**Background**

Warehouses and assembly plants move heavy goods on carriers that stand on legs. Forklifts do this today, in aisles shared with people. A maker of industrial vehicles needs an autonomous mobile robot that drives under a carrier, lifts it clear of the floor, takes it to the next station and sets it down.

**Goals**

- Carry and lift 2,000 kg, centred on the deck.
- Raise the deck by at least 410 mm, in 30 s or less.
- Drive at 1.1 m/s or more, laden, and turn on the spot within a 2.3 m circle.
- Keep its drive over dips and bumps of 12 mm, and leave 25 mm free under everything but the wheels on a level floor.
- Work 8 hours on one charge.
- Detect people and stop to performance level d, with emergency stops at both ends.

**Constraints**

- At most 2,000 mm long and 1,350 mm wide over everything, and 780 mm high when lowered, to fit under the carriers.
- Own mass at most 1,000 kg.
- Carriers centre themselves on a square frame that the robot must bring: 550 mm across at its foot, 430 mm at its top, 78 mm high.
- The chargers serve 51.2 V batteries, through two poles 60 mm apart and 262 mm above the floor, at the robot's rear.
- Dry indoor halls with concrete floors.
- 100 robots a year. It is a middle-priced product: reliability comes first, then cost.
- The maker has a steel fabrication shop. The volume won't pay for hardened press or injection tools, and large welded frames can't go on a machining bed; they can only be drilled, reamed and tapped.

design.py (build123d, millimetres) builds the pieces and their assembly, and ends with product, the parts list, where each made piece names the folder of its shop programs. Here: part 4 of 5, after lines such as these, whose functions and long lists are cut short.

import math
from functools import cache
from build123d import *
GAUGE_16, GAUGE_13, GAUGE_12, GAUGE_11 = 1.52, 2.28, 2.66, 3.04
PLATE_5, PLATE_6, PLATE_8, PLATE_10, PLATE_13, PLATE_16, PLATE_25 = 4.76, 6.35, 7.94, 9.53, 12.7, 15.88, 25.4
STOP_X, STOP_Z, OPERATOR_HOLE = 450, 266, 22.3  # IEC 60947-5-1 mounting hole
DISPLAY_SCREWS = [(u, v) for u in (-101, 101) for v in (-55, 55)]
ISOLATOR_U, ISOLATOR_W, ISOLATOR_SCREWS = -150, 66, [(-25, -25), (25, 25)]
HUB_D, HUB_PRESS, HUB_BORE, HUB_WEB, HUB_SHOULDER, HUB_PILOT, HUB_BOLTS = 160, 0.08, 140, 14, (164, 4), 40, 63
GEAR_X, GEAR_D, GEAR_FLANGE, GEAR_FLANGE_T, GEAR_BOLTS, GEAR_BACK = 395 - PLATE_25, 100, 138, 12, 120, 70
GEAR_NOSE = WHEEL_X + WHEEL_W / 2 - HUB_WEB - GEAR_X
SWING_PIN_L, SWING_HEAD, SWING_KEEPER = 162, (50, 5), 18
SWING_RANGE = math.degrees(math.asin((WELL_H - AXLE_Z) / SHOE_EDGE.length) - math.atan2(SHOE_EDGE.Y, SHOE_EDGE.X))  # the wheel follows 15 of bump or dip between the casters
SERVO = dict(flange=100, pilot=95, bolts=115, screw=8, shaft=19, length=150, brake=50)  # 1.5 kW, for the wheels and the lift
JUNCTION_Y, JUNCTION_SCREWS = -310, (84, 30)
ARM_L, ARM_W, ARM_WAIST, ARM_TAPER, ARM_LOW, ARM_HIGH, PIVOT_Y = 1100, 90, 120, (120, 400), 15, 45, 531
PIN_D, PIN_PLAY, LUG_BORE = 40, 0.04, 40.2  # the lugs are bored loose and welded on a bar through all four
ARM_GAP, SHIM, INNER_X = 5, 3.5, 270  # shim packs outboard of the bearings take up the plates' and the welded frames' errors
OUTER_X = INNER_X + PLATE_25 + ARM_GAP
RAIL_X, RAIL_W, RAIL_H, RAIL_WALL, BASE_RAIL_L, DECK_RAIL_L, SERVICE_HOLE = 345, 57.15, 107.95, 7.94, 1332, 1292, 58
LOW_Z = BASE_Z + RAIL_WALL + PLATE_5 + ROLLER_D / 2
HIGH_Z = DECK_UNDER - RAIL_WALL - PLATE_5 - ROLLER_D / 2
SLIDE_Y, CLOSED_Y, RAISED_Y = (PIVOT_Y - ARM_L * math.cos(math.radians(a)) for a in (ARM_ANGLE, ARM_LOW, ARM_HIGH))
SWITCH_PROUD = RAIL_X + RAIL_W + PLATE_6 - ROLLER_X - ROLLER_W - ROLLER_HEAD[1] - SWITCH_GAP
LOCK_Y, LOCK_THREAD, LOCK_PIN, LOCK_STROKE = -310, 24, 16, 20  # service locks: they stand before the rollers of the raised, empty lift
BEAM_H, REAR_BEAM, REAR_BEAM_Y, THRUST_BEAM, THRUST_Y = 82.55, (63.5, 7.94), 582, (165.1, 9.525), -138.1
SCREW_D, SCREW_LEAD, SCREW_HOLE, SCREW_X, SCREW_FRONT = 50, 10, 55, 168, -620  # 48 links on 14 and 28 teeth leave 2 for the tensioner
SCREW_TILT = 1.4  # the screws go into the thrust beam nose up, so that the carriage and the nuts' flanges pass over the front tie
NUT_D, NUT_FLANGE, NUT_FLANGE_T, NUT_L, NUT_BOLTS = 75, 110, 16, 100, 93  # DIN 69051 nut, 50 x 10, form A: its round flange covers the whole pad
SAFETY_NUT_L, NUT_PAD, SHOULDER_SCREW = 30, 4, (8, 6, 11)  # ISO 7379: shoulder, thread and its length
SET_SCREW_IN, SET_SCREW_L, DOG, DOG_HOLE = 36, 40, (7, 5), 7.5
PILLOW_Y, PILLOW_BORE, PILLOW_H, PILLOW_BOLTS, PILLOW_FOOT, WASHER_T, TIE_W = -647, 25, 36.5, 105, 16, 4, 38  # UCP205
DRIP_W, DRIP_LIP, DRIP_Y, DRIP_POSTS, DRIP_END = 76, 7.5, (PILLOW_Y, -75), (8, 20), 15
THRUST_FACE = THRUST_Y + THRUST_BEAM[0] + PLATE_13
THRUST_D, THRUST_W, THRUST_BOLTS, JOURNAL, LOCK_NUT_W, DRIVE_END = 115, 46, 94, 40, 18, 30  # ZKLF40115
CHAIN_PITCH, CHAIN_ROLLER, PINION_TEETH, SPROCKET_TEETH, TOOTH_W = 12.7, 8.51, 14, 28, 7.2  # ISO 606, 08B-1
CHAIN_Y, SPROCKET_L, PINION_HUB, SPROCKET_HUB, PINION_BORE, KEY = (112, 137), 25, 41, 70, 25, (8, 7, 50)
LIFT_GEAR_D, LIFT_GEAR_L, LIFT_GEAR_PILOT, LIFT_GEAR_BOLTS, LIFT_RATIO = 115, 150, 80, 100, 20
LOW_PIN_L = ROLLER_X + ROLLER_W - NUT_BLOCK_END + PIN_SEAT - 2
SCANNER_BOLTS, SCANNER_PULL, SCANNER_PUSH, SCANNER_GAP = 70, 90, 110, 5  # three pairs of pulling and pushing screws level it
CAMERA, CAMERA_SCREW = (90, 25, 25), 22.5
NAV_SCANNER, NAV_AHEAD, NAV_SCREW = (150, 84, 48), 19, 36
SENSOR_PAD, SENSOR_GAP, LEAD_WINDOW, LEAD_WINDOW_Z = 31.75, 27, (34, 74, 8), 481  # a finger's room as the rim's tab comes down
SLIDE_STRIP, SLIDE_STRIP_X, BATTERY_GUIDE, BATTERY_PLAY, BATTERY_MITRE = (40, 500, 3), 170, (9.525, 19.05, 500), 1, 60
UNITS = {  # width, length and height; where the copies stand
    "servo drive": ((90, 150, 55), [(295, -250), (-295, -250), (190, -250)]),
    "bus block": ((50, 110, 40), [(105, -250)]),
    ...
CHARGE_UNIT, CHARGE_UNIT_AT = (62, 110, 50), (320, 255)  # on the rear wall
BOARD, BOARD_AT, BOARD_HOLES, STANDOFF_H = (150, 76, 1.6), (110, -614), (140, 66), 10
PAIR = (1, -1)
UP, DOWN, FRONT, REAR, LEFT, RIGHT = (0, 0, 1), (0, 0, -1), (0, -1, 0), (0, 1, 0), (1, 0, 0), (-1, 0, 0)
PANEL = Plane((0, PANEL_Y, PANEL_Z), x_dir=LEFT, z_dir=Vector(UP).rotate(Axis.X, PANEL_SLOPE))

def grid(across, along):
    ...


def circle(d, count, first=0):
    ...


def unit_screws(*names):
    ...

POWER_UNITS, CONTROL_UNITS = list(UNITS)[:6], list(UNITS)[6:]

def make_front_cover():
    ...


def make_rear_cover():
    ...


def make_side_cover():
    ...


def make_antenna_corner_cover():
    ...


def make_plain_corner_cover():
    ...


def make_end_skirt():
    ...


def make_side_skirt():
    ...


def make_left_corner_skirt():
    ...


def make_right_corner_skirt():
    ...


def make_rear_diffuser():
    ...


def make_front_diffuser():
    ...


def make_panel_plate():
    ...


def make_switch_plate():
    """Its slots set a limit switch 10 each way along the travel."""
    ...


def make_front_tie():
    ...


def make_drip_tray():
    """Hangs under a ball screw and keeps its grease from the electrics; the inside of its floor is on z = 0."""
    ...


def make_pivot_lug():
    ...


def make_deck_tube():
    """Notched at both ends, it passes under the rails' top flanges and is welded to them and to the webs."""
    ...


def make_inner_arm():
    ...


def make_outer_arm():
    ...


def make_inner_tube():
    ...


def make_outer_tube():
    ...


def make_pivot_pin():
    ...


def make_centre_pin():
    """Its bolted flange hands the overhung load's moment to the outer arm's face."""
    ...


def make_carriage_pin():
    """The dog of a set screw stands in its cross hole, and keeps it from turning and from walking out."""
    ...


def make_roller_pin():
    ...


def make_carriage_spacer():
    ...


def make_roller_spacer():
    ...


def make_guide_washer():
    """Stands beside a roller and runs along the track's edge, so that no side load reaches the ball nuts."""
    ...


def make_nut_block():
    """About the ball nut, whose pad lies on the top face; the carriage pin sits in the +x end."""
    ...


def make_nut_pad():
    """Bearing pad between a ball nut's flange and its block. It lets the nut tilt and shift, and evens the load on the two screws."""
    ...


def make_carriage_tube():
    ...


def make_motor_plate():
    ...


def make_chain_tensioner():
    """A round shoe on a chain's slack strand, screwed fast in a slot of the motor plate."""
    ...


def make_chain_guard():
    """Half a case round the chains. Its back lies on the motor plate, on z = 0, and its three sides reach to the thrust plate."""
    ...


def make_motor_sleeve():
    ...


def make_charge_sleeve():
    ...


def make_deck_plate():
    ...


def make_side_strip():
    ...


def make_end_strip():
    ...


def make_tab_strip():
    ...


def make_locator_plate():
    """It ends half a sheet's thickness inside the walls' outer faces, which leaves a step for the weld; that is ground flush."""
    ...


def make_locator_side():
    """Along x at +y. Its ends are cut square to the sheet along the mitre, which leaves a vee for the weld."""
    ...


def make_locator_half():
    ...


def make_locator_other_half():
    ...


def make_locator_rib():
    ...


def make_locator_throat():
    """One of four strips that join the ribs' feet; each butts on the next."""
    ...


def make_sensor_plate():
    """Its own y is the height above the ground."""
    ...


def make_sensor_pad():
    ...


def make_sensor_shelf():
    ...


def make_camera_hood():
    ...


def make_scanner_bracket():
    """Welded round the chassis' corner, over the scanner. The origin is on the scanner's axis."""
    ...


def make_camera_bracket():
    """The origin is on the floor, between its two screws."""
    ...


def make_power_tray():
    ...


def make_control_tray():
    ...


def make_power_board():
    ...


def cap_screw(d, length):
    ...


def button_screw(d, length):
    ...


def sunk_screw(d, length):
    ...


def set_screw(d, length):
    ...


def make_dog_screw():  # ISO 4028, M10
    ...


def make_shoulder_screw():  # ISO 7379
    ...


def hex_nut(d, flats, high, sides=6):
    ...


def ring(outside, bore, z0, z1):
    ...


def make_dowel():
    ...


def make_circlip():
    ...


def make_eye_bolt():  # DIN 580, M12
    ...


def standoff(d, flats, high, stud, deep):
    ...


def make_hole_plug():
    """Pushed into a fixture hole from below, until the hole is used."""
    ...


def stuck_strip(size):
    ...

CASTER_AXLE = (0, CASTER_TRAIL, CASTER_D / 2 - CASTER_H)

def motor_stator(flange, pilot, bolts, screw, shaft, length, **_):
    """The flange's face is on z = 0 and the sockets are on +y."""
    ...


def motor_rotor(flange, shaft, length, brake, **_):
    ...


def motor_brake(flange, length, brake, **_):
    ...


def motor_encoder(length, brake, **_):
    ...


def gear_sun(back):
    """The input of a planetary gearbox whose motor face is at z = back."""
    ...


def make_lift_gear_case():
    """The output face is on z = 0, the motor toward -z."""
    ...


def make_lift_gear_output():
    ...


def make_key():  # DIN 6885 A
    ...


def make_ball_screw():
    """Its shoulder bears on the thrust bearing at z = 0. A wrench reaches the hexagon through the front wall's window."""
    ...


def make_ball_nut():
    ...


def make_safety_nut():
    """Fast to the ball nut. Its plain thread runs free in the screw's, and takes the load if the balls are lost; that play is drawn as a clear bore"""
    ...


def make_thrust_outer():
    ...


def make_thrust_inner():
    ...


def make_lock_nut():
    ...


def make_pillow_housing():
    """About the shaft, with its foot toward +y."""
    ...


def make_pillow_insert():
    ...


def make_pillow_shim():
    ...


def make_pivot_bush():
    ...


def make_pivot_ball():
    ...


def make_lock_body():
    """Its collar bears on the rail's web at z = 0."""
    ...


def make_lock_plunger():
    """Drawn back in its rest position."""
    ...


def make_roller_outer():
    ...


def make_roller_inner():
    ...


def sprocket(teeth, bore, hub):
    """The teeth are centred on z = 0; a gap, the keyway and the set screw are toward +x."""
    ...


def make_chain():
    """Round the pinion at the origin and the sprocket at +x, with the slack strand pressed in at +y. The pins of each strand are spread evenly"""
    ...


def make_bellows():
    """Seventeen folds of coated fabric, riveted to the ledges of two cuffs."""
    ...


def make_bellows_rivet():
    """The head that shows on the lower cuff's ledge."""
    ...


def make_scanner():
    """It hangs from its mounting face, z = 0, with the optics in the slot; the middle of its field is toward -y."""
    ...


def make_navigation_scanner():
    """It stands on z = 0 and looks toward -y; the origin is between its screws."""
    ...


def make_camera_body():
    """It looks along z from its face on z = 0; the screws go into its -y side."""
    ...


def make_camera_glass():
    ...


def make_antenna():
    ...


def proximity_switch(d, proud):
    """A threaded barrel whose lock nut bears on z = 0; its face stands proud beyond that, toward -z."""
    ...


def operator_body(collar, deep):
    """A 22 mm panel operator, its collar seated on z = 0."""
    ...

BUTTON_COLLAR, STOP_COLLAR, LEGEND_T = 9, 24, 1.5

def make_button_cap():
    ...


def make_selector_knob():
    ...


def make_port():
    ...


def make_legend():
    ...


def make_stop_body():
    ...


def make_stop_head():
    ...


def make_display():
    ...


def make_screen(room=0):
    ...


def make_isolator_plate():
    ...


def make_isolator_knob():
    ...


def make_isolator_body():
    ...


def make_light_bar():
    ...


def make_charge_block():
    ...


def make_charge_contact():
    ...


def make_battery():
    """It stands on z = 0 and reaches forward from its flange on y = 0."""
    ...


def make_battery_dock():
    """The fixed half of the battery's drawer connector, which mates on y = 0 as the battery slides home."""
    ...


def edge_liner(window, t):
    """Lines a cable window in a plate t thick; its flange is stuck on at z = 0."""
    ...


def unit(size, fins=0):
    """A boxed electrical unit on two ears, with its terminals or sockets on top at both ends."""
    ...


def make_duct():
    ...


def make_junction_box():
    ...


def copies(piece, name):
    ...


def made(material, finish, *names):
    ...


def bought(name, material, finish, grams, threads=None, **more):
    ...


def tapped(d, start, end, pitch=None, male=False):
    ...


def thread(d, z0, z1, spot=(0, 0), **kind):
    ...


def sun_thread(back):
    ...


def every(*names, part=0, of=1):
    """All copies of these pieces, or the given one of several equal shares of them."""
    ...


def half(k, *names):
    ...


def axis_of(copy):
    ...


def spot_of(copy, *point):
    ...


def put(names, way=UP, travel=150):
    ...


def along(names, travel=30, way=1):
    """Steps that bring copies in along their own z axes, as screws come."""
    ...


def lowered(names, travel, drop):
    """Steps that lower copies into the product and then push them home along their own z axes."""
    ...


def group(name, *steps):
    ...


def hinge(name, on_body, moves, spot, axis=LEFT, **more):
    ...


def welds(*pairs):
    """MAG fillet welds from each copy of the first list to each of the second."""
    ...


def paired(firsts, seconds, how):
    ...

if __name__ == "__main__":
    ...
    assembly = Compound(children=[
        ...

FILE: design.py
        *copies(make_front_tie(), "Front tie"),  # Front tie
        *copies(make_drip_tray(), "Drip tray"),  # Drip tray
        *copies(standoff(5, 8, DRIP_POSTS[0], 8, 5), "Short tray post"),  # Short tray post
        *copies(standoff(5, 8, DRIP_POSTS[1], 8, 10), "Long tray post"),  # Long tray post
        *copies(button_screw(5, 6), "Drip tray screw"),  # Drip tray screw
        *copies(make_pivot_lug(), "Pivot lug"),  # Pivot lug
        *copies(make_deck_tube(), "Deck tube"),  # Deck tube
        *copies(make_dowel(), "Dowel"),  # Dowel
        *copies(cap_screw(12, 25), "Foot screw"),  # Foot screw
        *copies(make_inner_arm(), "Inner arm"),  # Inner arm
        *copies(make_outer_arm(), "Outer arm"),  # Outer arm
        *copies(make_inner_tube(), "Inner tube"),  # Inner tube
        *copies(make_outer_tube(), "Outer tube"),  # Outer tube
        *copies(make_pivot_bush(), "Pivot bush"),  # Pivot bush
        *copies(make_pivot_ball(), "Pivot ball"),  # Pivot ball
        *copies(ring(50, PIN_D + 0.1, 0, SHIM), "Pivot shim"),  # Pivot shim
        *copies(make_pivot_pin(), "Pivot pin"),  # Pivot pin
        *copies(cap_screw(6, 20), "Pivot pin screw"),  # Pivot pin screw

        *copies(make_centre_pin(), "Centre pin"),  # Centre pin
        *copies(cap_screw(10, 35), "Centre pin screw"),  # Centre pin screw
        *copies(make_roller_outer(), "Track roller outer ring"),  # Track roller outer ring
        *copies(make_roller_inner(), "Track roller inner ring"),  # Track roller inner ring
        *copies(make_carriage_pin(), "Carriage pin"),  # Carriage pin
        *copies(make_roller_pin(), "Roller pin"),  # Roller pin
        *copies(make_guide_washer(), "Guide washer"),  # Guide washer
        *copies(make_carriage_spacer(), "Carriage spacer"),  # Carriage spacer
        *copies(make_roller_spacer(), "Roller spacer"),  # Roller spacer
        *copies(make_circlip(), "Circlip"),  # Circlip
        *copies(make_nut_block(), "Nut block"),  # Nut block
        *copies(make_carriage_tube(), "Carriage tube"),  # Carriage tube
        *copies(make_dog_screw(), "Pin set screw"),  # Pin set screw
        *copies(make_ball_screw(), "Ball screw"),  # Ball screw
        *copies(make_ball_nut(), "Ball nut"),  # Ball nut
        *copies(make_safety_nut(), "Safety nut"),  # Safety nut
        *copies(make_nut_pad(), "Nut pad"),  # Nut pad
        *copies(make_shoulder_screw(), "Ball nut screw"),  # Ball nut screw
        *copies(make_thrust_outer(), "Thrust bearing outer ring"),  # Thrust bearing outer ring
        *copies(make_thrust_inner(), "Thrust bearing inner ring"),  # Thrust bearing inner ring
        *copies(cap_screw(8, 55), "Thrust bearing screw"),  # Thrust bearing screw
        *copies(make_lock_nut(), "Lock nut"),  # Lock nut
        *copies(make_pillow_housing(), "Pillow block housing"),  # Pillow block housing
        *copies(make_pillow_insert(), "Pillow block insert"),  # Pillow block insert
        *copies(make_pillow_shim(), "Pillow block shim"),  # Pillow block shim
        *copies(ring(25, 10.5, 0, WASHER_T), "Pillow block washer"),  # Pillow block washer
        *copies(cap_screw(10, 35), "Pillow block screw"),  # Pillow block screw
        *copies(make_key(), "Key"),  # Key
        *copies(sprocket(SPROCKET_TEETH, DRIVE_END, SPROCKET_HUB), "Sprocket"),  # Sprocket
        *copies(sprocket(PINION_TEETH, PINION_BORE, PINION_HUB), "Pinion"),  # Pinion
        *copies(set_screw(6, 16), "Sprocket set screw"),  # Sprocket set screw
        *copies(set_screw(6, 6), "Pinion set screw"),  # Pinion set screw
        *copies(make_chain(), "Chain"),  # Chain
        *copies(make_motor_plate(), "Motor plate"),  # Motor plate
        *copies(make_motor_sleeve(), "Motor sleeve"),  # Motor sleeve
        *copies(cap_screw(10, 150), "Motor plate screw"),  # Motor plate screw
        *copies(make_chain_tensioner(), "Chain tensioner"),  # Chain tensioner
        *copies(cap_screw(10, 70), "Tensioner screw"),  # Tensioner screw
        *copies(make_chain_guard(), "Chain guard"),  # Chain guard
        *copies(button_screw(5, 10), "Guard screw"),  # Guard screw
        *copies(make_lift_gear_case(), "Lift gearbox case"),  # Lift gearbox case
        *copies(make_lift_gear_output(), "Lift gearbox output"),  # Lift gearbox output
        *copies(gear_sun(-LIFT_GEAR_L), "Lift gearbox sun"),  # Lift gearbox sun
        *copies(cap_screw(8, 25), "Lift gearbox screw"),  # Lift gearbox screw
        *copies(motor_stator(**SERVO), "Lift motor stator"),  # Lift motor stator
        *copies(motor_rotor(**SERVO), "Lift motor rotor"),  # Lift motor rotor
        *copies(motor_brake(**SERVO), "Lift motor brake"),  # Lift motor brake
        *copies(motor_encoder(**SERVO), "Lift motor encoder"),  # Lift motor encoder
        *copies(cap_screw(8, 20), "Lift motor screw"),  # Lift motor screw
        *copies(make_switch_plate(), "Switch plate"),  # Switch plate
        *copies(cap_screw(6, 14), "Switch plate screw"),  # Switch plate screw
        *copies(proximity_switch(12, SWITCH_PROUD), "Limit switch"),  # Limit switch
        *copies(make_lock_body(), "Lock body"),  # Lock body
        *copies(make_lock_plunger(), "Lock plunger"),  # Lock plunger
        *copies(make_deck_plate(), "Deck plate"),  # Deck plate
        *copies(sunk_screw(6, 14), "Deck screw"),  # Deck screw
        *copies(make_eye_bolt(), "Eye bolt"),  # Eye bolt
        *copies(hex_nut(12, 18, 10.8), "Eye nut"),  # Eye nut
        *copies(proximity_switch(18, PLATE_8), "Load sensor"),  # Load sensor
        *copies(make_hole_plug(), "Hole plug"),  # Hole plug
        *copies(make_junction_box(), "Junction box"),  # Junction box
        *copies(sunk_screw(6, 20), "Junction screw"),  # Junction screw
        *copies(make_locator_plate(), "Locator plate"),  # Locator plate
        *copies(make_locator_side(), "Locator side"),  # Locator side
        *copies(make_locator_half(), "Locator half"),  # Locator half
        *copies(make_locator_other_half(), "Locator other half"),  # Locator other half
        *copies(make_locator_rib(), "Locator rib"),  # Locator rib
        *copies(make_locator_throat(), "Locator throat"),  # Locator throat
        *copies(button_screw(8, 12), "Locator screw"),  # Locator screw
        *copies(make_bellows(), "Bellows"),  # Bellows
        *copies(make_bellows_rivet(), "Bellows rivet"),  # Bellows rivet
        *copies(make_side_strip(), "Side strip"),  # Side strip
        *copies(make_end_strip(), "End strip"),  # End strip
        *copies(make_tab_strip(), "Tab strip"),  # Tab strip
        *copies(button_screw(5, 10), "Collar screw"),  # Collar screw
        *copies(button_screw(5, 10), "Rim screw"),  # Rim screw
        *copies(make_front_cover(), "Front cover"),  # Front cover
        *copies(make_rear_cover(), "Rear cover"),  # Rear cover
        *copies(make_side_cover(), "Side cover"),  # Side cover
        *copies(make_antenna_corner_cover(), "Antenna corner cover"),  # Antenna corner cover
        *copies(make_plain_corner_cover(), "Plain corner cover"),  # Plain corner cover
        *copies(button_screw(5, 8), "Cover screw"),  # Cover screw
        *copies(make_end_skirt(), "End skirt"),  # End skirt
        *copies(make_side_skirt(), "Side skirt"),  # Side skirt
        *copies(make_left_corner_skirt(), "Left corner skirt"),  # Left corner skirt
        *copies(make_right_corner_skirt(), "Right corner skirt"),  # Right corner skirt
        *copies(button_screw(5, 10), "Skirt screw"),  # Skirt screw
        *copies(make_front_diffuser(), "Front diffuser"),  # Front diffuser
        *copies(make_rear_diffuser(), "Rear diffuser"),  # Rear diffuser
        *copies(make_light_bar(), "Light bar"),  # Light bar
        *copies(make_panel_plate(), "Panel plate"),  # Panel plate
        *copies(button_screw(4, 10), "Panel screw"),  # Panel screw
        *copies(hex_nut(4, 7, 3.2), "Panel screw nut"),  # Panel screw nut
        *copies(make_display(), "Display"),  # Display
        *copies(make_screen(), "Screen"),  # Screen
        *copies(cap_screw(3, 6), "Display screw"),  # Display screw
        *copies(make_isolator_plate(), "Isolator plate"),  # Isolator plate
        *copies(make_isolator_knob(), "Isolator knob"),  # Isolator knob
        *copies(make_isolator_body(), "Isolator body"),  # Isolator body
        *copies(button_screw(4, 20), "Isolator screw"),  # Isolator screw
        *copies(make_legend(), "Legend plate"),  # Legend plate
        *copies(operator_body(BUTTON_COLLAR, 42), "Button body"),  # Button body
        *copies(make_button_cap(), "Start cap"),  # Start cap
        *copies(make_button_cap(), "Halt cap"),  # Halt cap
        *copies(make_button_cap(), "Reset cap"),  # Reset cap
        *copies(operator_body(BUTTON_COLLAR, 42), "Selector body"),  # Selector body
        *copies(make_selector_knob(), "Selector knob"),  # Selector knob
        *copies(make_port(), "Service port"),  # Service port
        *copies(make_port(), "Rescue port"),  # Rescue port
        *copies(hex_nut(22, 28, 6, 12), "Operator nut"),  # Operator nut
        *copies(ring(64, OPERATOR_HOLE, 0, LEGEND_T), "Stop disc"),  # Stop disc
        *copies(make_stop_body(), "Stop button body"),  # Stop button body
        *copies(make_stop_head(), "Stop button head"),  # Stop button head
        *copies(hex_nut(22, 28, 6, 12), "Stop nut"),  # Stop nut
        *copies(make_antenna(), "Antenna"),  # Antenna
        *copies(hex_nut(16, 22, 5), "Antenna nut"),  # Antenna nut
        *copies(make_scanner_bracket(), "Scanner bracket"),  # Scanner bracket
        *copies(make_scanner(), "Scanner"),  # Scanner
        *copies(cap_screw(5, 20), "Scanner screw"),  # Scanner screw
        *copies(set_screw(5, 12), "Levelling screw"),  # Levelling screw
        *copies(make_sensor_plate(), "Sensor plate"),  # Sensor plate
        *copies(make_sensor_pad(), "Sensor pad"),  # Sensor pad
        *copies(edge_liner(LEAD_WINDOW, GAUGE_11), "Lead liner"),  # Lead liner
        *copies(make_sensor_shelf(), "Sensor shelf"),  # Sensor shelf
        *copies(make_camera_hood(), "Camera hood"),  # Camera hood
        *copies(button_screw(5, 40), "Sensor plate screw"),  # Sensor plate screw
        *copies(make_navigation_scanner(), "Navigation scanner"),  # Navigation scanner
        *copies(cap_screw(5, 10), "Navigation screw"),  # Navigation screw
        *copies(make_camera_body(), "Camera body"),  # Camera body
        *copies(make_camera_glass(), "Camera glass"),  # Camera glass
        *copies(button_screw(3, 6), "Camera screw"),  # Camera screw
        *copies(make_camera_bracket(), "Camera bracket"),  # Camera bracket
        *copies(button_screw(4, 12), "Camera bracket screw"),  # Camera bracket screw
        *copies(hex_nut(4, 7, 3.2), "Camera bracket nut"),  # Camera bracket nut
        *copies(make_charge_sleeve(), "Charge sleeve"),  # Charge sleeve
        *copies(make_charge_block(), "Charge block"),  # Charge block
        *copies(make_charge_contact(), "Charge contact"),  # Charge contact
        *copies(cap_screw(8, 130), "Charge screw"),  # Charge screw
        *copies(hex_nut(8, 13, 6.8), "Charge nut"),  # Charge nut
        *copies(unit(CHARGE_UNIT), "Charge contactor"),  # Charge contactor
        *copies(make_battery_dock(), "Battery dock"),  # Battery dock
        *copies(cap_screw(4, 10), "Dock screw"),  # Dock screw
        *copies(stuck_strip(SLIDE_STRIP), "Slide strip"),  # Slide strip
        *copies(make_battery(), "Battery"),  # Battery
        *copies(cap_screw(6, 10), "Battery screw"),  # Battery screw
        *copies(make_power_tray(), "Power tray"),  # Power tray
        *copies(make_control_tray(), "Control tray"),  # Control tray
        *copies(cap_screw(4, 12), "Tray screw"),  # Tray screw
        *copies(unit(UNITS["servo drive"][0], 9), "Servo drive"),  # Servo drive
        *copies(unit(UNITS["bus block"][0]), "Bus block"),  # Bus block
        *copies(unit(UNITS["contactor"][0]), "Contactor"),  # Contactor
        *copies(unit(UNITS["fuse"][0]), "Fuse"),  # Fuse
        *copies(unit(UNITS["converter"][0], 7), "Converter"),  # Converter
        *copies(unit(UNITS["precharge unit"][0]), "Precharge unit"),  # Precharge unit
        *copies(unit(UNITS["computer"][0], 16), "Computer"),  # Computer
        *copies(unit(UNITS["safety controller"][0]), "Safety controller"),  # Safety controller
        *copies(unit(UNITS["brake module"][0]), "Brake module"),  # Brake module
        *copies(unit(UNITS["router"][0]), "Router"),  # Router
        *copies(unit(UNITS["sounder"][0]), "Sounder"),  # Sounder
        *copies(cap_screw(4, 8), "Unit screw"),  # Unit screw
        *copies(standoff(3, 5.5, STANDOFF_H, 6, 7), "Standoff"),  # Standoff
        *copies(make_power_board(), "Power board"),  # Power board
        *copies(cap_screw(3, 6), "Board screw"),  # Board screw
        *copies(make_duct(), "Duct"),  # Duct
        *copies(button_screw(5, 8), "Duct screw"),  # Duct screw
    ])

    S355, DC01, C45, CRMO = "structural steel S355", "steel DC01", "steel C45", "alloy steel 42CrMo4"
    BEARING, BUSH = "bearing steel 100Cr6", "mild steel strip with sintered bronze and PTFE lining"
    BLACK, NAVY, WHITE, ZINC, STEEL = "#1d1d1e paint", "#1c2c4c paint", "#ecece8 paint", "zinc steel", "bright steel"
    RED, YELLOW, GREY = "#d9352c plastic", "#e9bb22 plastic", "grey plastic"
    CASTER = "twin-wheel swivel castor, top plate 140 x 110, 2 x 125 x 45 polyurethane, trail 65, 1000 kg"
    WHEEL_GEARBOX = "planetary wheel gearbox 25:1, 290 Nm peak, 15 kN radial, sealed"
    WHEEL_SERVO = "servo motor 48 V 1.5 kW, 4.8 Nm, 3000 rpm, with 8 Nm spring brake and two-channel safety encoder"
    LIFT_GEARBOX = "planetary gearbox 20:1, 260 Nm, keyed shaft 25"
    LIFT_SERVO = "servo motor 48 V 1.5 kW, 4.8 Nm, 3000 rpm, with 8 Nm spring brake and multi-turn encoder"
    BALL_SCREW = "ball screw and nut 50 x 10 with round flange, wipers and safety nut, ends machined, 59 kN"
    THRUST_BEARING = "axial angular contact ball bearing ZKLF40115, sealed, 72 kN"
    PILLOW = "pillow block bearing UCP205, 25 shaft, locked by its own set screws"
    ROLLER = "track roller bearing NUTR40, 40 x 80 x 32"
    PIVOT = "spherical plain bearing GE40, 40 x 62 x 28, maintenance-free, 280 kN"
    LOCK = "index plunger M24 x 1.5, pin 16, stroke 20, with a rest position"
    BELLOWS = "lift table bellows 960 x 1385, 17 folds, 100 to 610 high between its riveted cuffs, PVC-coated polyester"
    DISPLAY, DEPTH_CAMERA = "touch display 7 inch, 24 V 8 W, with brass inserts", "depth camera 90 x 25 x 25, USB 5 V 2 W"
    BUTTON, SELECTOR = "push button 22 mm, momentary, 1 NO, lit 24 V", "selector switch 22 mm, 2 positions, maintained"
    STOP = "emergency stop button 22 mm with a tall yellow collar, latching, 2 NC"
    ISOLATOR_HANDLE, CHARGE = "isolator switch handle, red on yellow, lockable", "charging contact plate, two poles, 60 V 60 A, with a reed switch for the charger's magnet"
    OPERATOR_THREAD = [thread(22, 0, -16, pitch=1.5, male=True)]

    pieces = {
        **made(S355, BLACK, "Floor", "Side wall", "End wall", "Well wall", "Caster plate", "Swing lug", "Top ring", "Swing arm", "Swing boss", "Rocker shoe", "Base rail", "Deck rail",
               "End stop", "Rest post", "Lift foot", "Rear beam", "Thrust beam", "Front tie", "Pivot lug", "Deck tube", "Inner arm", "Outer arm", "Inner tube", "Outer tube",
               "Nut block", "Carriage tube", "Motor plate", "Deck plate", "Skirt block", "Side bar", "End bar", "Stop backing", "Sensor plate", "Sensor pad",
               "Front well wall", "Well sill", "Caster packer", "Battery guide", "Panel strap", "Scanner bracket", "Locator throat", "Roller keeper"),
        **made(DC01, BLACK, "Locator plate", "Locator side", "Locator half", "Locator other half", "Locator rib", "Side strip", "End strip", "Tab strip", "Sensor shelf", "Camera hood",
               "Camera bracket", "Side stay", "End stay", "Lip tab", "Panel cheek"),
        **made(DC01, ZINC, "Chain guard", "Tyre retainer", "Wheel housing", "Drip tray"),
        **made("aluminium 5052-H32", "aluminium", "Power tray", "Control tray"),
        **made(S355, ZINC, "Motor sleeve", "Charge sleeve", "Carriage spacer", "Roller spacer", "Thrust plate", "Switch plate"),
        **made(C45, ZINC, "Wheel hub"),
        **made(CRMO, ZINC, "Swing pin"),
        **made(CRMO, "bright steel", "Pivot pin", "Centre pin", "Carriage pin", "Roller pin"),
        **made("wear steel 450 HB", "bright steel", "Track"),
        **made("acetal (POM)", "white plastic", "Chain tensioner"),
        **made("phosphor bronze", "bronze", "Guide washer"),
        **made("rubber NBR", "black rubber", "Nut pad"),
        **made("ABS", NAVY, "Front cover", "Rear cover", "Side cover", "Antenna corner cover", "Plain corner cover"),
        **made("ABS", WHITE, "End skirt", "Side skirt", "Left corner skirt", "Right corner skirt"),
        **made("acrylic", "#d9dae6 plastic", "Front diffuser", "Rear diffuser"),
        **made("aluminium 5052-H32", NAVY, "Panel plate"),
        **made("FR4", "green", "Power board"),
        "Caster screw": {"bought": "ISO7380 M10x20"},
        "Swing pin screw": {"bought": "ISO4762 M5x10"},
        "Housing screw": {"bought": "ISO4762 M4x6"},
        "Thrust plate screw": {"bought": "ISO4762 M10x25"},
        "Wheel gearbox screw": {"bought": "ISO4762 M8x35"},
        "Wheel motor screw": {"bought": "ISO4762 M8x20"},
        "Hub screw": {"bought": "ISO4762 M8x30"},
        "Guard screw": {"bought": "ISO7380 M5x10"},
        "Foot screw": {"bought": "ISO4762 M12x25"},
        "Pivot pin screw": {"bought": "ISO4762 M6x20"},
        "Centre pin screw": {"bought": "ISO4762 M10x35"},
        "Tensioner screw": {"bought": "ISO4762 M10x70"},
        "Switch plate screw": {"bought": "ISO4762 M6x14"},
        "Drip tray screw": {"bought": "ISO7380 M5x6"},
        "Thrust bearing screw": {"bought": "ISO4762 M8x55"},
        "Pillow block screw": {"bought": "ISO4762 M10x35"},
        "Sprocket set screw": {"bought": "ISO4026 M6x16"},
        "Pinion set screw": {"bought": "ISO4026 M6x6"},
        "Motor plate screw": {"bought": "ISO4762 M10x150"},
        "Lift gearbox screw": {"bought": "ISO4762 M8x25"},
        "Lift motor screw": {"bought": "ISO4762 M8x20"},
        "Deck screw": {"bought": "ISO10642 M6x14", "finish": "blackened steel"},
        "Junction screw": {"bought": "ISO10642 M6x20"},
        "Locator screw": {"bought": "ISO7380 M8x12", "finish": "blackened steel"},
        "Collar screw": {"bought": "ISO7380 M5x10"},
        "Rim screw": {"bought": "ISO7380 M5x10"},
        "Cover screw": {"bought": "ISO7380 M5x8"},
        "Skirt screw": {"bought": "ISO7380 M5x10", "finish": "blackened steel"},
        "Panel screw": {"bought": "ISO7380 M4x10", "finish": "blackened steel"},
        "Display screw": {"bought": "ISO4762 M3x6"},
        "Isolator screw": {"bought": "ISO7380 M4x20"},
        "Scanner screw": {"bought": "ISO4762 M5x20"},
        "Levelling screw": {"bought": "ISO4026 M5x12"},
        "Sensor plate screw": {"bought": "ISO7380 M5x40"},
        "Navigation screw": {"bought": "ISO4762 M5x10"},
        "Camera screw": {"bought": "ISO7380 M3x6"},
        "Camera bracket screw": {"bought": "ISO7380 M4x12"},
        "Sun set screw": {"bought": "ISO4026 M5x5"},
        "Charge screw": {"bought": "ISO4762 M8x130"},
        "Dock screw": {"bought": "ISO4762 M4x10"},
        "Battery screw": {"bought": "ISO4762 M6x10"},
        "Tray screw": {"bought": "ISO4762 M4x12"},
        "Unit screw": {"bought": "ISO4762 M4x8"},
        "Board screw": {"bought": "ISO4762 M3x6"},
        "Duct screw": {"bought": "ISO7380 M5x8"},
        "Eye nut": {"bought": "ISO4032 M12"},
        "Panel screw nut": {"bought": "ISO4032 M4"},
        "Dowel": {"bought": "ISO2338 12x24"},
        "Camera bracket nut": {"bought": "ISO4032 M4"},
        "Charge nut": {"bought": "ISO4032 M8"},
        "Pillow block washer": bought("thick washer DIN 7349, 10.5 x 25 x 4", "steel", ZINC, 13),
        "Pin set screw": bought("set screw with dog point ISO 4028, M10 x 45", "steel", "blackened steel", 22, [thread(10, 0, -SET_SCREW_L, male=True)]),
        "Ball nut screw": bought("shoulder screw ISO 7379, 8 x 20, M6", "steel", "blackened steel", 15, [thread(6, -NUT_FLANGE_T - NUT_PAD, -NUT_FLANGE_T - NUT_PAD - SHOULDER_SCREW[2], male=True)]),
        "Caster top": bought(CASTER, "steel", ZINC, 2000),
        "Caster fork": bought(CASTER, "steel", ZINC, 1800),
        "Caster wheel": bought(CASTER, "polyurethane on cast iron", "#b9852c plastic", 2000),
        "Swing bush": bought("flanged composite bush 22 x 25 x 21.5, flange 32", BUSH, "tin-plated steel", 21),
        "Pivot bush": bought(PIVOT, BEARING, STEEL, 170),
        "Pivot ball": bought(PIVOT, BEARING, STEEL, 150),
        "Pivot shim": bought("pack of shim rings DIN 988, 40 x 50, 1 to 6 thick as needed", "steel", STEEL, 19),
        "Wheel gearbox case": bought(WHEEL_GEARBOX, "steel", "grey paint", 5200, [thread(8, 0, -GEAR_FLANGE_T, p) for p in circle(GEAR_BOLTS, 6)] + [thread(8, -GEAR_BACK, 14 - GEAR_BACK, p) for p in circle(SERVO["bolts"], 4, 45)]),
        "Wheel gearbox output": bought(WHEEL_GEARBOX, "steel", STEEL, 3200, [thread(8, GEAR_NOSE, GEAR_NOSE - 15, p) for p in circle(HUB_BOLTS, 6)]),
        "Wheel gearbox sun": bought(WHEEL_GEARBOX, "steel", STEEL, 260, sun_thread(-GEAR_BACK)),
        "Lift gearbox case": bought(LIFT_GEARBOX, "steel", "grey paint", 5200, [thread(8, 0, -19, p) for p in circle(LIFT_GEAR_BOLTS, 4, 45)] + [thread(8, -LIFT_GEAR_L, 14 - LIFT_GEAR_L, p) for p in circle(SERVO["bolts"], 4, 45)]),
        "Lift gearbox output": bought(LIFT_GEARBOX, "steel", STEEL, 2600),
        "Lift gearbox sun": bought(LIFT_GEARBOX, "steel", STEEL, 260, sun_thread(-LIFT_GEAR_L)),
        "Wheel motor stator": bought(WHEEL_SERVO, "aluminium", "black paint", 3900),
        "Wheel motor rotor": bought(WHEEL_SERVO, "steel", STEEL, 1800),
        "Wheel motor brake": bought(WHEEL_SERVO, "steel", "dark grey paint", 1300),
        "Wheel motor encoder": bought(WHEEL_SERVO, "aluminium", "red paint", 150),
        "Lift motor stator": bought(LIFT_SERVO, "aluminium", "black paint", 3900),
        "Lift motor rotor": bought(LIFT_SERVO, "steel", STEEL, 1800),
        "Lift motor brake": bought(LIFT_SERVO, "steel", "dark grey paint", 1300),
        "Lift motor encoder": bought(LIFT_SERVO, "aluminium", "red paint", 150),
        "Tyre": bought("press-on tyre 200 x 80, polyurethane on a steel band, bore 160, 1000 kg", "polyurethane on steel", "#b9852c plastic", 2100),
        "Track roller outer ring": bought(ROLLER, BEARING, STEEL, 560),
        "Track roller inner ring": bought(ROLLER, BEARING, STEEL, 260),
        "Circlip": bought("shaft circlip DIN 471 40 x 1.75, groove 37.5 x 1.85", "spring steel", "blackened spring steel", 6, flexible=True),
        "Ball screw": bought(BALL_SCREW, BEARING, STEEL, 10300, [thread(SCREW_D, SCREW_FRONT - THRUST_FACE, THRUST_Y - THRUST_FACE, pitch=SCREW_LEAD, male=True), thread(JOURNAL, THRUST_W, THRUST_W + LOCK_NUT_W + 3, pitch=1.5, male=True)]),
        "Ball nut": bought(BALL_SCREW, BEARING, "grey steel", 2350, [thread(SCREW_D, -NUT_FLANGE_T, NUT_L - NUT_FLANGE_T, pitch=SCREW_LEAD)]),
        "Safety nut": bought(BALL_SCREW, BEARING, "grey steel", 570),
        "Thrust bearing outer ring": bought(THRUST_BEARING, BEARING, STEEL, 2300),
        "Thrust bearing inner ring": bought(THRUST_BEARING, BEARING, STEEL, 550),
        "Lock nut": bought("precision lock nut M40 x 1.5", "steel", "blackened steel", 170, [thread(JOURNAL, 0, LOCK_NUT_W, pitch=1.5)]),
        "Pillow block housing": bought(PILLOW, "cast iron", "green paint", 610),
        "Pillow block insert": bought(PILLOW, BEARING, STEEL, 190),
        "Pillow block shim": bought("pack of pillow block shims, size 205, 4 to 8 thick as needed", "steel", STEEL, 230),
        "Key": bought("parallel key DIN 6885 A 8 x 7 x 50", C45, STEEL, 21),
        "Sprocket": bought("sprocket 08B-1, 28 teeth, bore 30, keyway 8", C45, STEEL, 900, [tapped(6, (SPROCKET_HUB / 2, 0, SPROCKET_L / 2), (DRIVE_END / 2 + 3, 0, SPROCKET_L / 2))]),
        "Pinion": bought("sprocket 08B-1, 14 teeth, bore 25, keyway 8", C45, STEEL, 200, [tapped(6, (PINION_HUB / 2, 0, SPROCKET_L / 2), (PINION_BORE / 2 + 3, 0, SPROCKET_L / 2))]),
        "Chain": bought("roller chain 08B-1, simplex, 48 pitches, 17.8 kN", "steel", "grey steel", 430),
        "Limit switch": bought("inductive limit sensor M12 x 1, 24 V, 4 mm range, with lock nut", "brass", "nickel", 35, [thread(12, 0, -SWITCH_PROUD, pitch=1, male=True)]),
        "Lock body": bought(LOCK, "steel", "blackened steel", 110, [thread(LOCK_THREAD, 0, -RAIL_WALL, pitch=1.5, male=True)]),
        "Lock plunger": bought(LOCK, "steel", "red paint", 130),
        "Load sensor": bought("optical load sensor M18 x 1, 24 V, background suppression, 200 mm range, with lock nut", "brass", "nickel", 55, [thread(18, 0, -PLATE_8, pitch=1, male=True)]),
        "Eye bolt": bought("eye bolt DIN580 M12, 340 kg, steel C15E, zinc-plated", "forged steel C15E", ZINC, 163, [thread(12, 0, -20.5, male=True)]),
        "Junction box": bought("sensor junction box, 4 x M12, 24 V", "PA6", GREY, 140, [thread(6, 0, -14, p) for p in grid(*JUNCTION_SCREWS)]),
        "Bellows": bought(BELLOWS, "fabric", "#161616 fabric", 6500),
        "Bellows rivet": bought(BELLOWS, "aluminium", "aluminium", 1),
        "Hole plug": bought("rubber blanking plug for an 11 hole", "rubber EPDM", "black rubber", 1),
        "Stay pad": bought("self-adhesive nylon hook-and-loop fastener, a mated pair 36 x 20", "PA6", "black plastic", 1),
        "Slide strip": bought("self-adhesive nylon slide strip 40 x 3, 500 long", "PA6", "white plastic", 68),
        "Light bar": bought("LED light bar 24 V 4 W, self-adhesive rim", "PC", "white plastic", 60),
        "Display": bought(DISPLAY, "PC", "#4a505c plastic", 620, [thread(3, 0, 5, p) for p in DISPLAY_SCREWS]),
        "Screen": bought(DISPLAY, "glass", "#c5d6e6 plastic", 90),
        "Isolator plate": bought(ISOLATOR_HANDLE, "PA6", YELLOW, 35),
        "Isolator knob": bought(ISOLATOR_HANDLE, "PA6", RED, 35),
        "Isolator body": bought("main isolator switch 60 V DC 125 A, panel mounting", "PA6", GREY, 260, [thread(4, 0, -12, p) for p in ISOLATOR_SCREWS]),
        "Legend plate": bought("legend plate for a 22 mm operator", "ABS", "white plastic", 2),
        "Button body": bought(BUTTON, "PA6", "black plastic", 25, OPERATOR_THREAD),
        "Start cap": bought(BUTTON, "PC", "#1f9d55 plastic", 3),
        "Halt cap": bought(BUTTON, "PC", RED, 3),
        "Reset cap": bought(BUTTON, "PC", "#e3d34a plastic", 3),
        "Selector body": bought(SELECTOR, "PA6", "chrome", 25, OPERATOR_THREAD),
        "Selector knob": bought(SELECTOR, "PA6", "black plastic", 5),
        "Service port": bought("panel socket 22 mm, Ethernet, with rubber cap", "PA6", "black plastic", 22, OPERATOR_THREAD),
        "Rescue port": bought("panel socket 22 mm, 8 poles, with rubber cap", "PA6", "black plastic", 22, OPERATOR_THREAD),
        "Operator nut": bought("fixing nut M22 x 1.5", "PA6", GREY, 4, [thread(22, 0, 6, pitch=1.5)]),
        "Stop nut": bought("fixing nut M22 x 1.5", "PA6", GREY, 4, [thread(22, 0, 6, pitch=1.5)]),
        "Stop disc": bought("yellow disc for a 22 mm stop button", "ABS", YELLOW, 5),
        "Stop button body": bought(STOP, "PA6", YELLOW, 42, OPERATOR_THREAD),
        "Stop button head": bought(STOP, "PA6", RED, 14),
        "Antenna": bought("puck antenna 2.4 and 5 GHz, M16 stud", "ASA", "black plastic", 190, [thread(16, 0, -14, pitch=1.5, male=True)]),
        "Antenna nut": bought("lock nut M16 x 1.5", "brass", "nickel", 8, [thread(16, 0, 5, pitch=1.5)]),
        "Scanner": bought("safety laser scanner 275 degrees, PL d, 24 V 4 W", "aluminium", "black plastic", 670, [thread(5, 0, -12, p) for p in circle(SCANNER_BOLTS, 3, SCANNER_PULL)]),
        "Navigation scanner": bought("laser scanner 190 degrees, 24 V 4 W", "aluminium", "#222325 plastic", 520, [thread(5, 0, 10, (s * NAV_SCREW, 0)) for s in PAIR]),
        "Camera body": bought(DEPTH_CAMERA, "aluminium", "aluminium", 66, [tapped(3, (s * CAMERA_SCREW, -CAMERA[2] / 2, -CAMERA[1] / 2), (s * CAMERA_SCREW, 5 - CAMERA[2] / 2, -CAMERA[1] / 2)) for s in PAIR]),
        "Camera glass": bought(DEPTH_CAMERA, "glass", "black plastic", 6),
        "Charge block": bought(CHARGE, "PA6", "black plastic", 260),
        "Charge contact": bought(CHARGE, "brass", "brass", 165),
        "Charge contactor": bought("DC contactor 48 V 80 A, coil 24 V, boxed with a 63 A fuse", "PA6", "black plastic", 380),
        "Battery": bought("LiFePO4 battery 51.2 V 100 Ah, 150 A, with protection, precharge and thermistors", "steel", "#2f5fa8 paint", 46000),
        "Servo drive": bought("servo drive 48 V, 40 A, 100 A peak, with safe torque off and a 24 V logic input", "aluminium", "aluminium", 850),
        "Bus block": bought("two-pole distribution terminal block 48 V 160 A, with three 63 A fused outlets", "PA6", GREY, 260),
        "Contactor": bought("DC safety contactor 48 V 150 A, coil 24 V, with a mirror contact and a force-guided make contact", "PA6", "black plastic", 430),
        "Fuse": bought("fuse holder with 125 A 80 V fuse", "PA6", "black plastic", 160),
        "Converter": bought("DC converter 48 V to 24 V 300 W, fused input", "aluminium", "aluminium", 700),
        "Precharge unit": bought("precharge unit 60 V: relay with 24 V coil, and 22 ohm 50 W resistor", "aluminium", "aluminium", 190),
        "Computer": bought("fanless computer 24 V 35 W with inertial sensor", "aluminium", "dark grey paint", 1700),
        "Safety controller": bought("safety controller PL d, 24 V 8 W, with speed monitoring", "PC", YELLOW, 620),
        "Brake module": bought("safe brake module PL d, three outputs 24 V 2 A, each two-pole and monitored, with fast turn-off and a release input", "PC", YELLOW, 260),
        "Router": bought("Wi-Fi router 24 V 6 W", "aluminium", "#2f5fa8 paint", 280),
        "Sounder": bought("warning sounder 24 V 2 W", "ABS", "black plastic", 70),
        "Battery dock": bought("floating drawer connector on a foot, 2 poles 150 A and data, touch-proof", "PA6", GREY, 650),
        "Window liner": bought("self-adhesive edge liner, 430 long", "PVC", "black plastic", 12),
        "Lead liner": bought("self-adhesive edge liner, 200 long", "PVC", "black plastic", 4),
        "Standoff": bought("hexagon standoff M3 x 10, male 6", "brass", "brass", 2, [thread(3, 0, -6, male=True), thread(3, STANDOFF_H, STANDOFF_H - 7)]),
        **{name: bought(f"hexagon standoff M5 x {high}, male 8", "steel", ZINC, grams, [thread(5, 0, -8, male=True), thread(5, high, high - deep)])
           for name, high, deep, grams in zip(("Short tray post", "Long tray post"), DRIP_POSTS, (5, 10), (4, 8))},
        "Duct": bought("slotted wiring duct 40 x 40, 900 long", "PVC", GREY, 300),
    }

    SIDES = list(enumerate(("left", "right")))
    CORNERS = list(enumerate(("rear left", "front left", "rear right", "front right")))
    WHEEL_GEAR = ("Wheel gearbox case", "Wheel gearbox output", "Wheel gearbox sun")
    WHEEL_SERVO_PARTS = ("Wheel motor stator", "Wheel motor rotor", "Wheel motor brake", "Wheel motor encoder")
    ROLLER_NAMES = ("lower left roller", "lower right roller", "upper left roller", "upper right roller")
    STOP_NAMES = ("front left stop", "front right stop", "rear right stop", "rear left stop")
    OUT = (LEFT, RIGHT)
    OUTER_PIVOTS = every("Pivot bush", "Pivot ball", part=3, of=4)
    INNER_PIVOTS = [copy for copy in every("Pivot bush", "Pivot ball") if copy not in OUTER_PIVOTS]
    PANEL_OUT = tuple(PANEL.z_dir)

    bodies = {
        "chassis": ["Floor-1"],
        **{f"{side} swing arm": half(k, "Swing arm", "Swing boss", "Rocker shoe", "Wheel gearbox case", "Wheel gearbox screw", "Wheel motor stator", "Wheel motor brake", "Wheel motor encoder", "Wheel motor screw")
           + [f"Swing bush-{k + 1}", f"Swing bush-{k + 3}"] + every("Caster top", "Caster screw", part=2 * k + 1, of=4) for k, side in SIDES},
        **{f"{side} wheel": half(k, "Wheel gearbox output", "Wheel hub", "Tyre", "Tyre retainer", "Hub screw") for k, side in SIDES},
        **{f"{side} rotor": half(k, "Wheel motor rotor", "Wheel gearbox sun") + [f"Sun set screw-{k + 1}"] for k, side in SIDES},
        **{f"{corner} fork": [f"Caster fork-{k + 1}"] for k, corner in CORNERS},
        **{f"{corner} caster": every("Caster wheel", part=k, of=4) for k, corner in CORNERS},
        "carriage": every("Nut block", "Carriage tube", "Ball nut", "Safety nut", "Nut pad", "Ball nut screw", "Carriage pin", "Carriage spacer", "Pin set screw") + half(0, "Track roller inner ring", "Guide washer"),
        "inner arms": every("Inner arm", "Inner tube") + INNER_PIVOTS + every("Pivot shim")[:6],
        "outer arms": every("Outer arm", "Outer tube", "Centre pin", "Centre pin screw", "Roller pin", "Roller spacer", "Circlip") + OUTER_PIVOTS + every("Pivot shim")[6:]
        + half(1, "Track roller inner ring", "Guide washer"),
        "deck": every("Deck rail", "Roller keeper", "Deck tube", "Deck plate", "Deck screw", "Eye bolt", "Eye nut", "Load sensor", "Hole plug", "Junction box", "Junction screw", "Tab strip", "Rim screw",
                      "Locator plate", "Locator side", "Locator half", "Locator other half", "Locator rib", "Locator throat", "Locator screw")
        + half(1, "Rear beam", "Pivot lug", "Track", "Side bar", "End bar", "Side strip", "Pivot pin", "Pivot pin screw"),
        **{name: [f"Track roller outer ring-{k + 1}"] for k, name in enumerate(ROLLER_NAMES)},
        **{f"{side} screw": half(k, "Ball screw", "Thrust bearing inner ring", "Lock nut", "Pillow block insert", "Key", "Sprocket", "Sprocket set screw") for k, side in SIDES},
        "pinion": every("Lift gearbox output", "Pinion", "Pinion set screw"),
        "lift rotor": every("Lift motor rotor", "Lift gearbox sun") + ["Sun set screw-3"],
        **{name: [f"Stop button head-{k + 1}"] for k, name in enumerate(STOP_NAMES)},
        "isolator": ["Isolator knob-1"],
        **{f"{side} lock": [f"Lock plunger-{k + 1}"] for k, side in SIDES},
    }

    joins = [  # every screw and nut in metal is set with medium threadlocker
        *welds((every("Side wall", "End wall", "Well wall", "Front well wall", "Well sill", "Swing lug", "Battery guide", "Lip tab"), ["Floor-1"]), (every("End wall"), every("Side wall")), (["Top ring-1"], every("Side wall", "End wall")),
               (half(0, "Side bar", "End bar"), ["Top ring-1"]), (half(1, "Side bar", "End bar"), ["Deck plate-1"])),
        *paired(every("Caster plate"), ["Well wall-1", "Front well wall-1", "Well wall-2", "Front well wall-2"], "weld"),
        *paired(every("Caster packer"), [f"Caster plate-{k}" for k in (1, 1, 3, 3)], "weld"),
        *welds(*[(half(k, "Well sill", "Side stay", "Scanner bracket"), half(k, "Side wall")) for k in (0, 1)], *[(half(k, "End stay", "Scanner bracket"), half(k, "End wall")) for k in (0, 1)],
               (every("Panel cheek"), ["End wall-1"])),
        *paired(every("Panel strap"), every("Panel cheek"), "weld"),
        *paired(every("Caster plate"), [f"Side wall-{k}" for k in (1, 1, 2, 2)], "weld"),
        *paired(every("Caster plate"), [f"End wall-{k}" for k in (2, 1, 2, 1)], "weld"),
        *paired(every("Skirt block"), [f"{wall} wall-{k}" for wall in ("End", "Side") for k in (1, 1, 2, 2)], "weld"),
        *paired(every("Stop backing"), [f"End wall-{k}" for k in (1, 1, 2, 2)], "weld"),
        *paired(every("Swing boss", "Rocker shoe"), every("Swing arm") * 2, "weld"),
        *welds((["Rear beam-1", "Thrust beam-1", "Front tie-1"], every("Base rail")), (every("End stop"), ["Thrust beam-1"]), (["Rear beam-2", *every("Deck tube")], every("Deck rail"))),
        *welds(*[(half(k, "Pivot lug"), half(k, "Rear beam")) for k in (0, 1)], *[(half(k, "Lift foot", "Rest post"), half(k, "Base rail")) for k in (0, 1)]),
        *paired(every("Track", "Roller keeper"), every("Base rail", "Deck rail", "Deck rail"), "weld"),
        *welds((every("Inner tube"), every("Inner arm")), (every("Outer tube"), every("Outer arm")), (["Carriage tube-1"], every("Nut block"))),
        *welds((every("Locator side", "Locator half", "Locator other half", "Locator rib", "Locator throat"), ["Locator plate-1"]), (every("Sensor pad", "Sensor shelf", "Camera hood"), ["Sensor plate-1"])),
        *paired(every("Swing bush"), every("Swing boss") * 2, "press"),  # the split bushes are tight in their seats, and drawn at their fitted size
        *paired(every("Pivot bush"), every("Inner arm") * 3 + every("Outer arm"), "press"),
        *paired(every("Tyre"), every("Wheel hub"), "press"),  # over a knurl, between shoulder and retainer
        *paired(every("Dowel"), every("Caster plate")[::3], "press"),
        *[[blank, "Deck plate-1", "press"] for blank in every("Hole plug")],
        *paired(every("Thrust bearing inner ring"), every("Ball screw"), "press"),  # a light fit that the lock nut clamps against the shoulder
        *paired(every("Pillow block insert"), every("Ball screw"), "press"),  # a slip fit that the insert's own two set screws lock
        *paired(every("Window liner", "Lead liner"), [f"End wall-{k}" for k in (1, 1, 2, 2)] + ["Sensor plate-1"], "glue"),
        *paired(every("Front diffuser", "Rear diffuser"), every("End skirt"), "glue"),
        *paired(every("Light bar"), [f"End skirt-{k}" for k in (1, 1, 2, 2)], "glue"),
        *[[strip, "Floor-1", "glue"] for strip in every("Slide strip")],
        *paired(every("Stay pad"), every("Side stay", "End stay"), "glue"),
        *paired(every("Stay pad"), ["Antenna corner cover-1", *["Side cover-1"] * 2, "Plain corner cover-2", "Antenna corner cover-2", *["Side cover-2"] * 2, "Plain corner cover-1",
                                    *["Front cover-1"] * 2, *["Rear cover-1"] * 2], "glue"),
    ]

    joints = [
        *[hinge(f"{side} swing", "chassis", f"{side} swing arm", spot_of(f"Swing boss-{k + 1}"), range=[-SWING_RANGE, SWING_RANGE]) for k, side in SIDES],
        *[hinge(f"{side} wheel", f"{side} swing arm", f"{side} wheel", spot_of(f"Wheel gearbox case-{k + 1}")) for k, side in SIDES],
        *[hinge(f"{side} rotor", f"{side} swing arm", f"{side} rotor", spot_of(f"Wheel motor rotor-{k + 1}")) for k, side in SIDES],
        *[hinge(f"{corner} swivel", f"{SIDES[k // 2][1]} swing arm" if k % 2 else "chassis", f"{corner} fork", spot_of(f"Caster top-{k + 1}", 0, 0, -18), UP) for k, corner in CORNERS],
        *[hinge(f"{corner} caster", f"{corner} fork", f"{corner} caster", spot_of(f"Caster top-{k + 1}", *CASTER_AXLE)) for k, corner in CORNERS],
        {"name": "lift", "type": "slide", "on": "chassis", "moves": "carriage", "at": (0, SLIDE_Y, LOW_Z), "axis": REAR, "range": [CLOSED_Y - SLIDE_Y, RAISED_Y - SLIDE_Y]},
        hinge("inner arms", "carriage", "inner arms", (INNER_X, SLIDE_Y, LOW_Z)),
        hinge("outer arms", "chassis", "outer arms", (OUTER_X, PIVOT_Y, LOW_Z)),
        hinge("deck", "inner arms", "deck", (INNER_X, PIVOT_Y, HIGH_Z)),
        *[hinge(name, "carriage" if k < 2 else "outer arms", name, spot_of(f"Track roller outer ring-{k + 1}")) for k, name in enumerate(ROLLER_NAMES)],
        *[hinge(f"{side} screw", "chassis", f"{side} screw", spot_of(f"Ball screw-{k + 1}"), REAR) for k, side in SIDES],
        hinge("pinion", "chassis", "pinion", spot_of("Lift gearbox case-1"), REAR),
        hinge("lift rotor", "chassis", "lift rotor", spot_of("Lift motor rotor-1"), REAR),
        *[{"name": name, "type": "slide", "on": "chassis", "moves": name, "at": spot_of(f"Stop button head-{k + 1}", 0, 0, STOP_COLLAR), "axis": axis_of(f"Stop button head-{k + 1}"),
           "range": [-5, 0], "holds_by": every("Stop button body", "Stop button head", part=k, of=4)} for k, name in enumerate(STOP_NAMES)],
        hinge("isolator", "chassis", "isolator", spot_of("Isolator knob-1"), PANEL_OUT, range=[0, 90], holds_by=every("Isolator plate", "Isolator knob")),  # its detent is in the switch's body
        *[{"name": f"{side} lock", "type": "slide", "on": "chassis", "moves": f"{side} lock", "at": spot_of(f"Lock body-{k + 1}"), "axis": OUT[k],
           "range": [-LOCK_STROKE, 0], "holds_by": half(k, "Lock body", "Lock plunger")} for k, side in SIDES],
        # The three push buttons and the selector move inside their bought units and have no joints here
    ]

    def drive_unit(k):
        out, back = OUT[k], OUT[1 - k]
        return group(
            f"drive {k + 1}",
            put(f"Swing arm-{k + 1}"), put(f"Swing boss-{k + 1}", out, 40), put(f"Rocker shoe-{k + 1}", UP, 30), along([f"Swing bush-{k + 1}", f"Swing bush-{k + 3}"]),
            put(half(k, *WHEEL_GEAR), back, 130), along(half(k, "Wheel gearbox screw"), 40), put(half(k, *WHEEL_SERVO_PARTS), back, 50), along(half(k, "Wheel motor screw")),
            along([f"Sun set screw-{k + 1}"], 50))

    def suspension(k):
        """A rocker is lowered into the chassis, slid forward into its caster's well and pinned; its wheel comes in through the arch."""
        inward = Vector(OUT[1 - k])
        return [
            drive_unit(k), {"put": [f"@drive {k + 1}"], "path": [(0, 0, 12.5), (0, 226, 0), (0, 0, 160), tuple(inward * 60), (0, 0, 300)]},
            along([f"Swing pin-{k + 1}"], SWING_PIN_L + 10), along(half(k, "Swing pin screw")),
            group(f"wheel {k + 1}", put(f"Wheel hub-{k + 1}"), put(f"Tyre-{k + 1}", OUT[k], 100)), put(f"@wheel {k + 1}", OUT[k], 130), along(half(k, "Tyre retainer")), along(half(k, "Hub screw"), 35),
            {"put": [f"Wheel housing-{k + 1}"], "path": [(0, 0, 140), tuple(inward * 45), (0, 0, 300)]}, along(half(k, "Housing screw"))]

    def under_deck(k, names, inward):
        """Brings copies down inside a deck rail, ahead of the arm, and back along the rail to their pin."""
        return {"put": names, "path": [(0, -90, 0), tuple(Vector(OUT[1 - k]) * inward), (0, 0, 150)]}

    def corner(k, name):
        """A corner cover with its stop button, and its antenna if it has one."""
        aerial = [along([f"Antenna-{k // 2 + 1}"]), along([f"Antenna nut-{k // 2 + 1}"], 15)] if "Antenna" in name else []
        return [group(f"corner {k + 1}", put(f"{name}-{k // 2 + 1}"), along([f"Stop disc-{k + 1}"]), along(every("Stop button body", "Stop button head", part=k, of=4), 60), along([f"Stop nut-{k + 1}"], 50), *aerial),
                put(f"@corner {k + 1}", UP, 200)]

    lift = group(
        "lift",
        group("lift base", put("Thrust beam-1"), along(every("End stop")),
              *[[group(f"base rail {k + 1}", put(f"Base rail-{k + 1}"), put(f"Track-{k + 1}", OUT[1 - k], 60), put(half(k, "Rest post")), put(half(k, "Lift foot"), OUT[k], 30)),
                 put(f"@base rail {k + 1}", OUT[k], 70)] for k in (0, 1)],
              group("lower pivots", put("Rear beam-1"), put(half(0, "Pivot lug"), FRONT, 30)), put("@lower pivots", REAR, 200), put("Front tie-1", FRONT, 70)),
        put("@lift base"), put("Thrust plate-1", REAR, 30), along(every("Thrust plate screw")), along(every("Switch plate")), along(every("Switch plate screw")), along(every("Limit switch")),
        group("carriage", put("Carriage tube-1"), put("Nut block-1", LEFT, 30), put("Nut block-2", RIGHT, 30), put(every("Nut pad"), FRONT, 30),
              *[put(half(k, "Ball screw", "Ball nut", "Safety nut"), FRONT, 700) for k in (0, 1)], along(every("Ball nut screw"), 35)),
        {"put": ["@carriage"], "turn": {"at": (0, THRUST_Y + THRUST_BEAM[0] / 2, LOW_Z), "axis": LEFT, "angle": -SCREW_TILT}, "path": [tuple(Vector(FRONT).rotate(Axis.X, -SCREW_TILT) * 320), (0, 0, 300)]},
        *[[put(half(k, "Thrust bearing outer ring", "Thrust bearing inner ring"), REAR, 140),
           *lowered(half(k, "Thrust bearing screw"), 150, 200), put(f"Lock nut-{k + 1}", REAR, 90), put(half(k, "Pillow block housing", "Pillow block insert"), FRONT, 70),
           put(f"Key-{k + 1}", LEFT, 20), put(f"Sprocket-{k + 1}", REAR, 70), put(f"Sprocket set screw-{k + 1}", LEFT, 25)] for k in (0, 1)],
        put(every("Pillow block shim"), FRONT, 50), along(every("Pillow block washer")), along(every("Pillow block screw"), 40),
        group("lift drive", put("Motor plate-1"), put(every("Lift gearbox case", "Lift gearbox output", "Lift gearbox sun"), REAR, 80), along(every("Lift gearbox screw")),
              put(every("Lift motor stator", "Lift motor rotor", "Lift motor brake", "Lift motor encoder"), REAR, 50), along(every("Lift motor screw")), along(["Sun set screw-3"], 80),
              put("Pinion-2", FRONT, 60), put("Pinion-1", FRONT, 40), along(every("Pinion set screw"))),
        put("@lift drive", UP, 200), put(every("Motor sleeve")[::2], DOWN), put(every("Motor sleeve")[1::2], UP), along(every("Motor plate screw"), 160),
        {"put": every("Chain"), "in_place": "opened"}, put("Chain tensioner-1", DOWN, 60), put("Chain tensioner-2", UP, 60), along(every("Tensioner screw"), 75),
        *[{"put": [f"Chain guard-{k + 1}"], "path": [(0, 152, 0), tuple(Vector(OUT[k]) * 70), (0, 0, 250)]} for k in (0, 1)], along(every("Guard screw")),
        *[[group(name, put(f"{kind} arm-1"), put(every(f"{kind} tube"), RIGHT, 30), put(f"{kind} arm-2", RIGHT, 30), along(bearings), along(shims))] for name, kind, bearings, shims in
          (("inner frame", "Inner", INNER_PIVOTS, every("Pivot shim")[:4]), ("outer frame", "Outer", OUTER_PIVOTS, every("Pivot shim")[6:8]))],
        put("@inner frame", UP, 700),
        *[[put(every("Track roller outer ring", "Track roller inner ring", part=k, of=4), FRONT, 320), put(f"Guide washer-{k + 1}", FRONT, 320), put(f"Carriage spacer-{k + 1}", FRONT, 320),
           *along([f"Carriage pin-{k + 1}"], LOW_PIN_L + 20)] for k in (0, 1)],
        along(every("Pin set screw"), 50),
        put("@outer frame", UP, 700), lowered(half(0, "Pivot pin"), 110, 700), along(half(0, "Pivot pin screw")), along(every("Centre pin"), 70), along(every("Centre pin screw"), 40),
        along(every("Pivot shim")[4:6], 20),
        group("deck frame", put("Rear beam-2"), put(half(1, "Pivot lug"), FRONT, 30),
              *[[group(f"deck rail {k + 1}", put(f"Deck rail-{k + 1}"), put([f"Track-{k + 3}", f"Roller keeper-{k + 1}"], OUT[1 - k], 60))] for k in (0, 1)],
              put("@deck rail 1", LEFT, 70), put(every("Deck tube"), RIGHT, 70), put("@deck rail 2", RIGHT, 70)),
        put("@deck frame"), along(half(1, "Pivot pin"), 70), along(half(1, "Pivot pin screw")),
        *[[under_deck(k, every("Track roller outer ring", "Track roller inner ring", part=k + 2, of=4), 60), under_deck(k, [f"Guide washer-{k + 3}"], 30), under_deck(k, [f"Roller spacer-{k + 1}"], 30),
           *along([f"Roller pin-{k + 1}"], 120)] for k in (0, 1)],
        along(every("Pivot shim")[8:], 20), along(every("Circlip"), 20),
        put(every("Short tray post", "Long tray post"), DOWN, 20), put(every("Drip tray"), DOWN, 30), along(every("Drip tray screw")))

    order = group(
        "robot",
        put("Floor-1"), put(every("Swing lug", "Battery guide", "Lip tab")), put(every("Well wall", "Front well wall")), put(every("Well sill")), put(every("Side wall"), UP, 350), put(every("End wall"), UP, 350),
        put(every("Caster plate"), UP, 200), put(every("Caster packer"), DOWN, 200), put(every("Skirt block")), along(every("Stop backing", "Side stay", "End stay")), put(every("Scanner bracket")),
        put(every("Panel cheek"), FRONT, 30), put(every("Panel strap"), PANEL_OUT, 30), put("Top ring-1"), put(half(0, "Side bar")), put(half(0, "End bar")),
        put(every("Dowel"), UP, 40), along(every("Window liner")),
        along(every("Charge sleeve")), put(every("Charge block", "Charge contact"), REAR, 30), along(every("Charge screw"), 140), along(every("Charge nut"), 15),
        {"put": every("Charge contactor"), "path": [(0, 20, 0), (0, 0, 30), (0, 160, 0)]}, along(every("Unit screw")[-2:]),
        *suspension(0), *suspension(1),
        *[put(every("Caster top", "Caster fork", "Caster wheel", part=k, of=4), DOWN, 200) for k in range(4)],
        *[{"put": [screw for k, screw in enumerate(every("Caster screw")) if PAIR[k // 2 % 2] == s], "path": [(0, 0, -21), (s * 20, 0, 0), (0, 0, -200)]} for s in PAIR],  # each fork is swivelled aside for the driver
        group("trays", put("Power tray-1"), put(every(*[n.capitalize() for n in POWER_UNITS])), along(every("Unit screw")[:len(unit_screws(*POWER_UNITS))])), put("@trays", UP, 400),
        group("controls", put("Control tray-1"), put(every(*[n.capitalize() for n in CONTROL_UNITS])), along(every("Unit screw")[len(unit_screws(*POWER_UNITS)):-2]),
              along(every("Standoff")), put("Power board-1"), along(every("Board screw"))), {"put": ["@controls"], "path": [(0, 0, 170), (0, 30, 0), (0, 0, 250)]},
        along(every("Tray screw")),
        group("low camera", put("Camera bracket-1"), put(half(0, "Camera body", "Camera glass")), along(half(0, "Camera screw"))), put("@low camera", FRONT, 60), along(every("Camera bracket screw")),
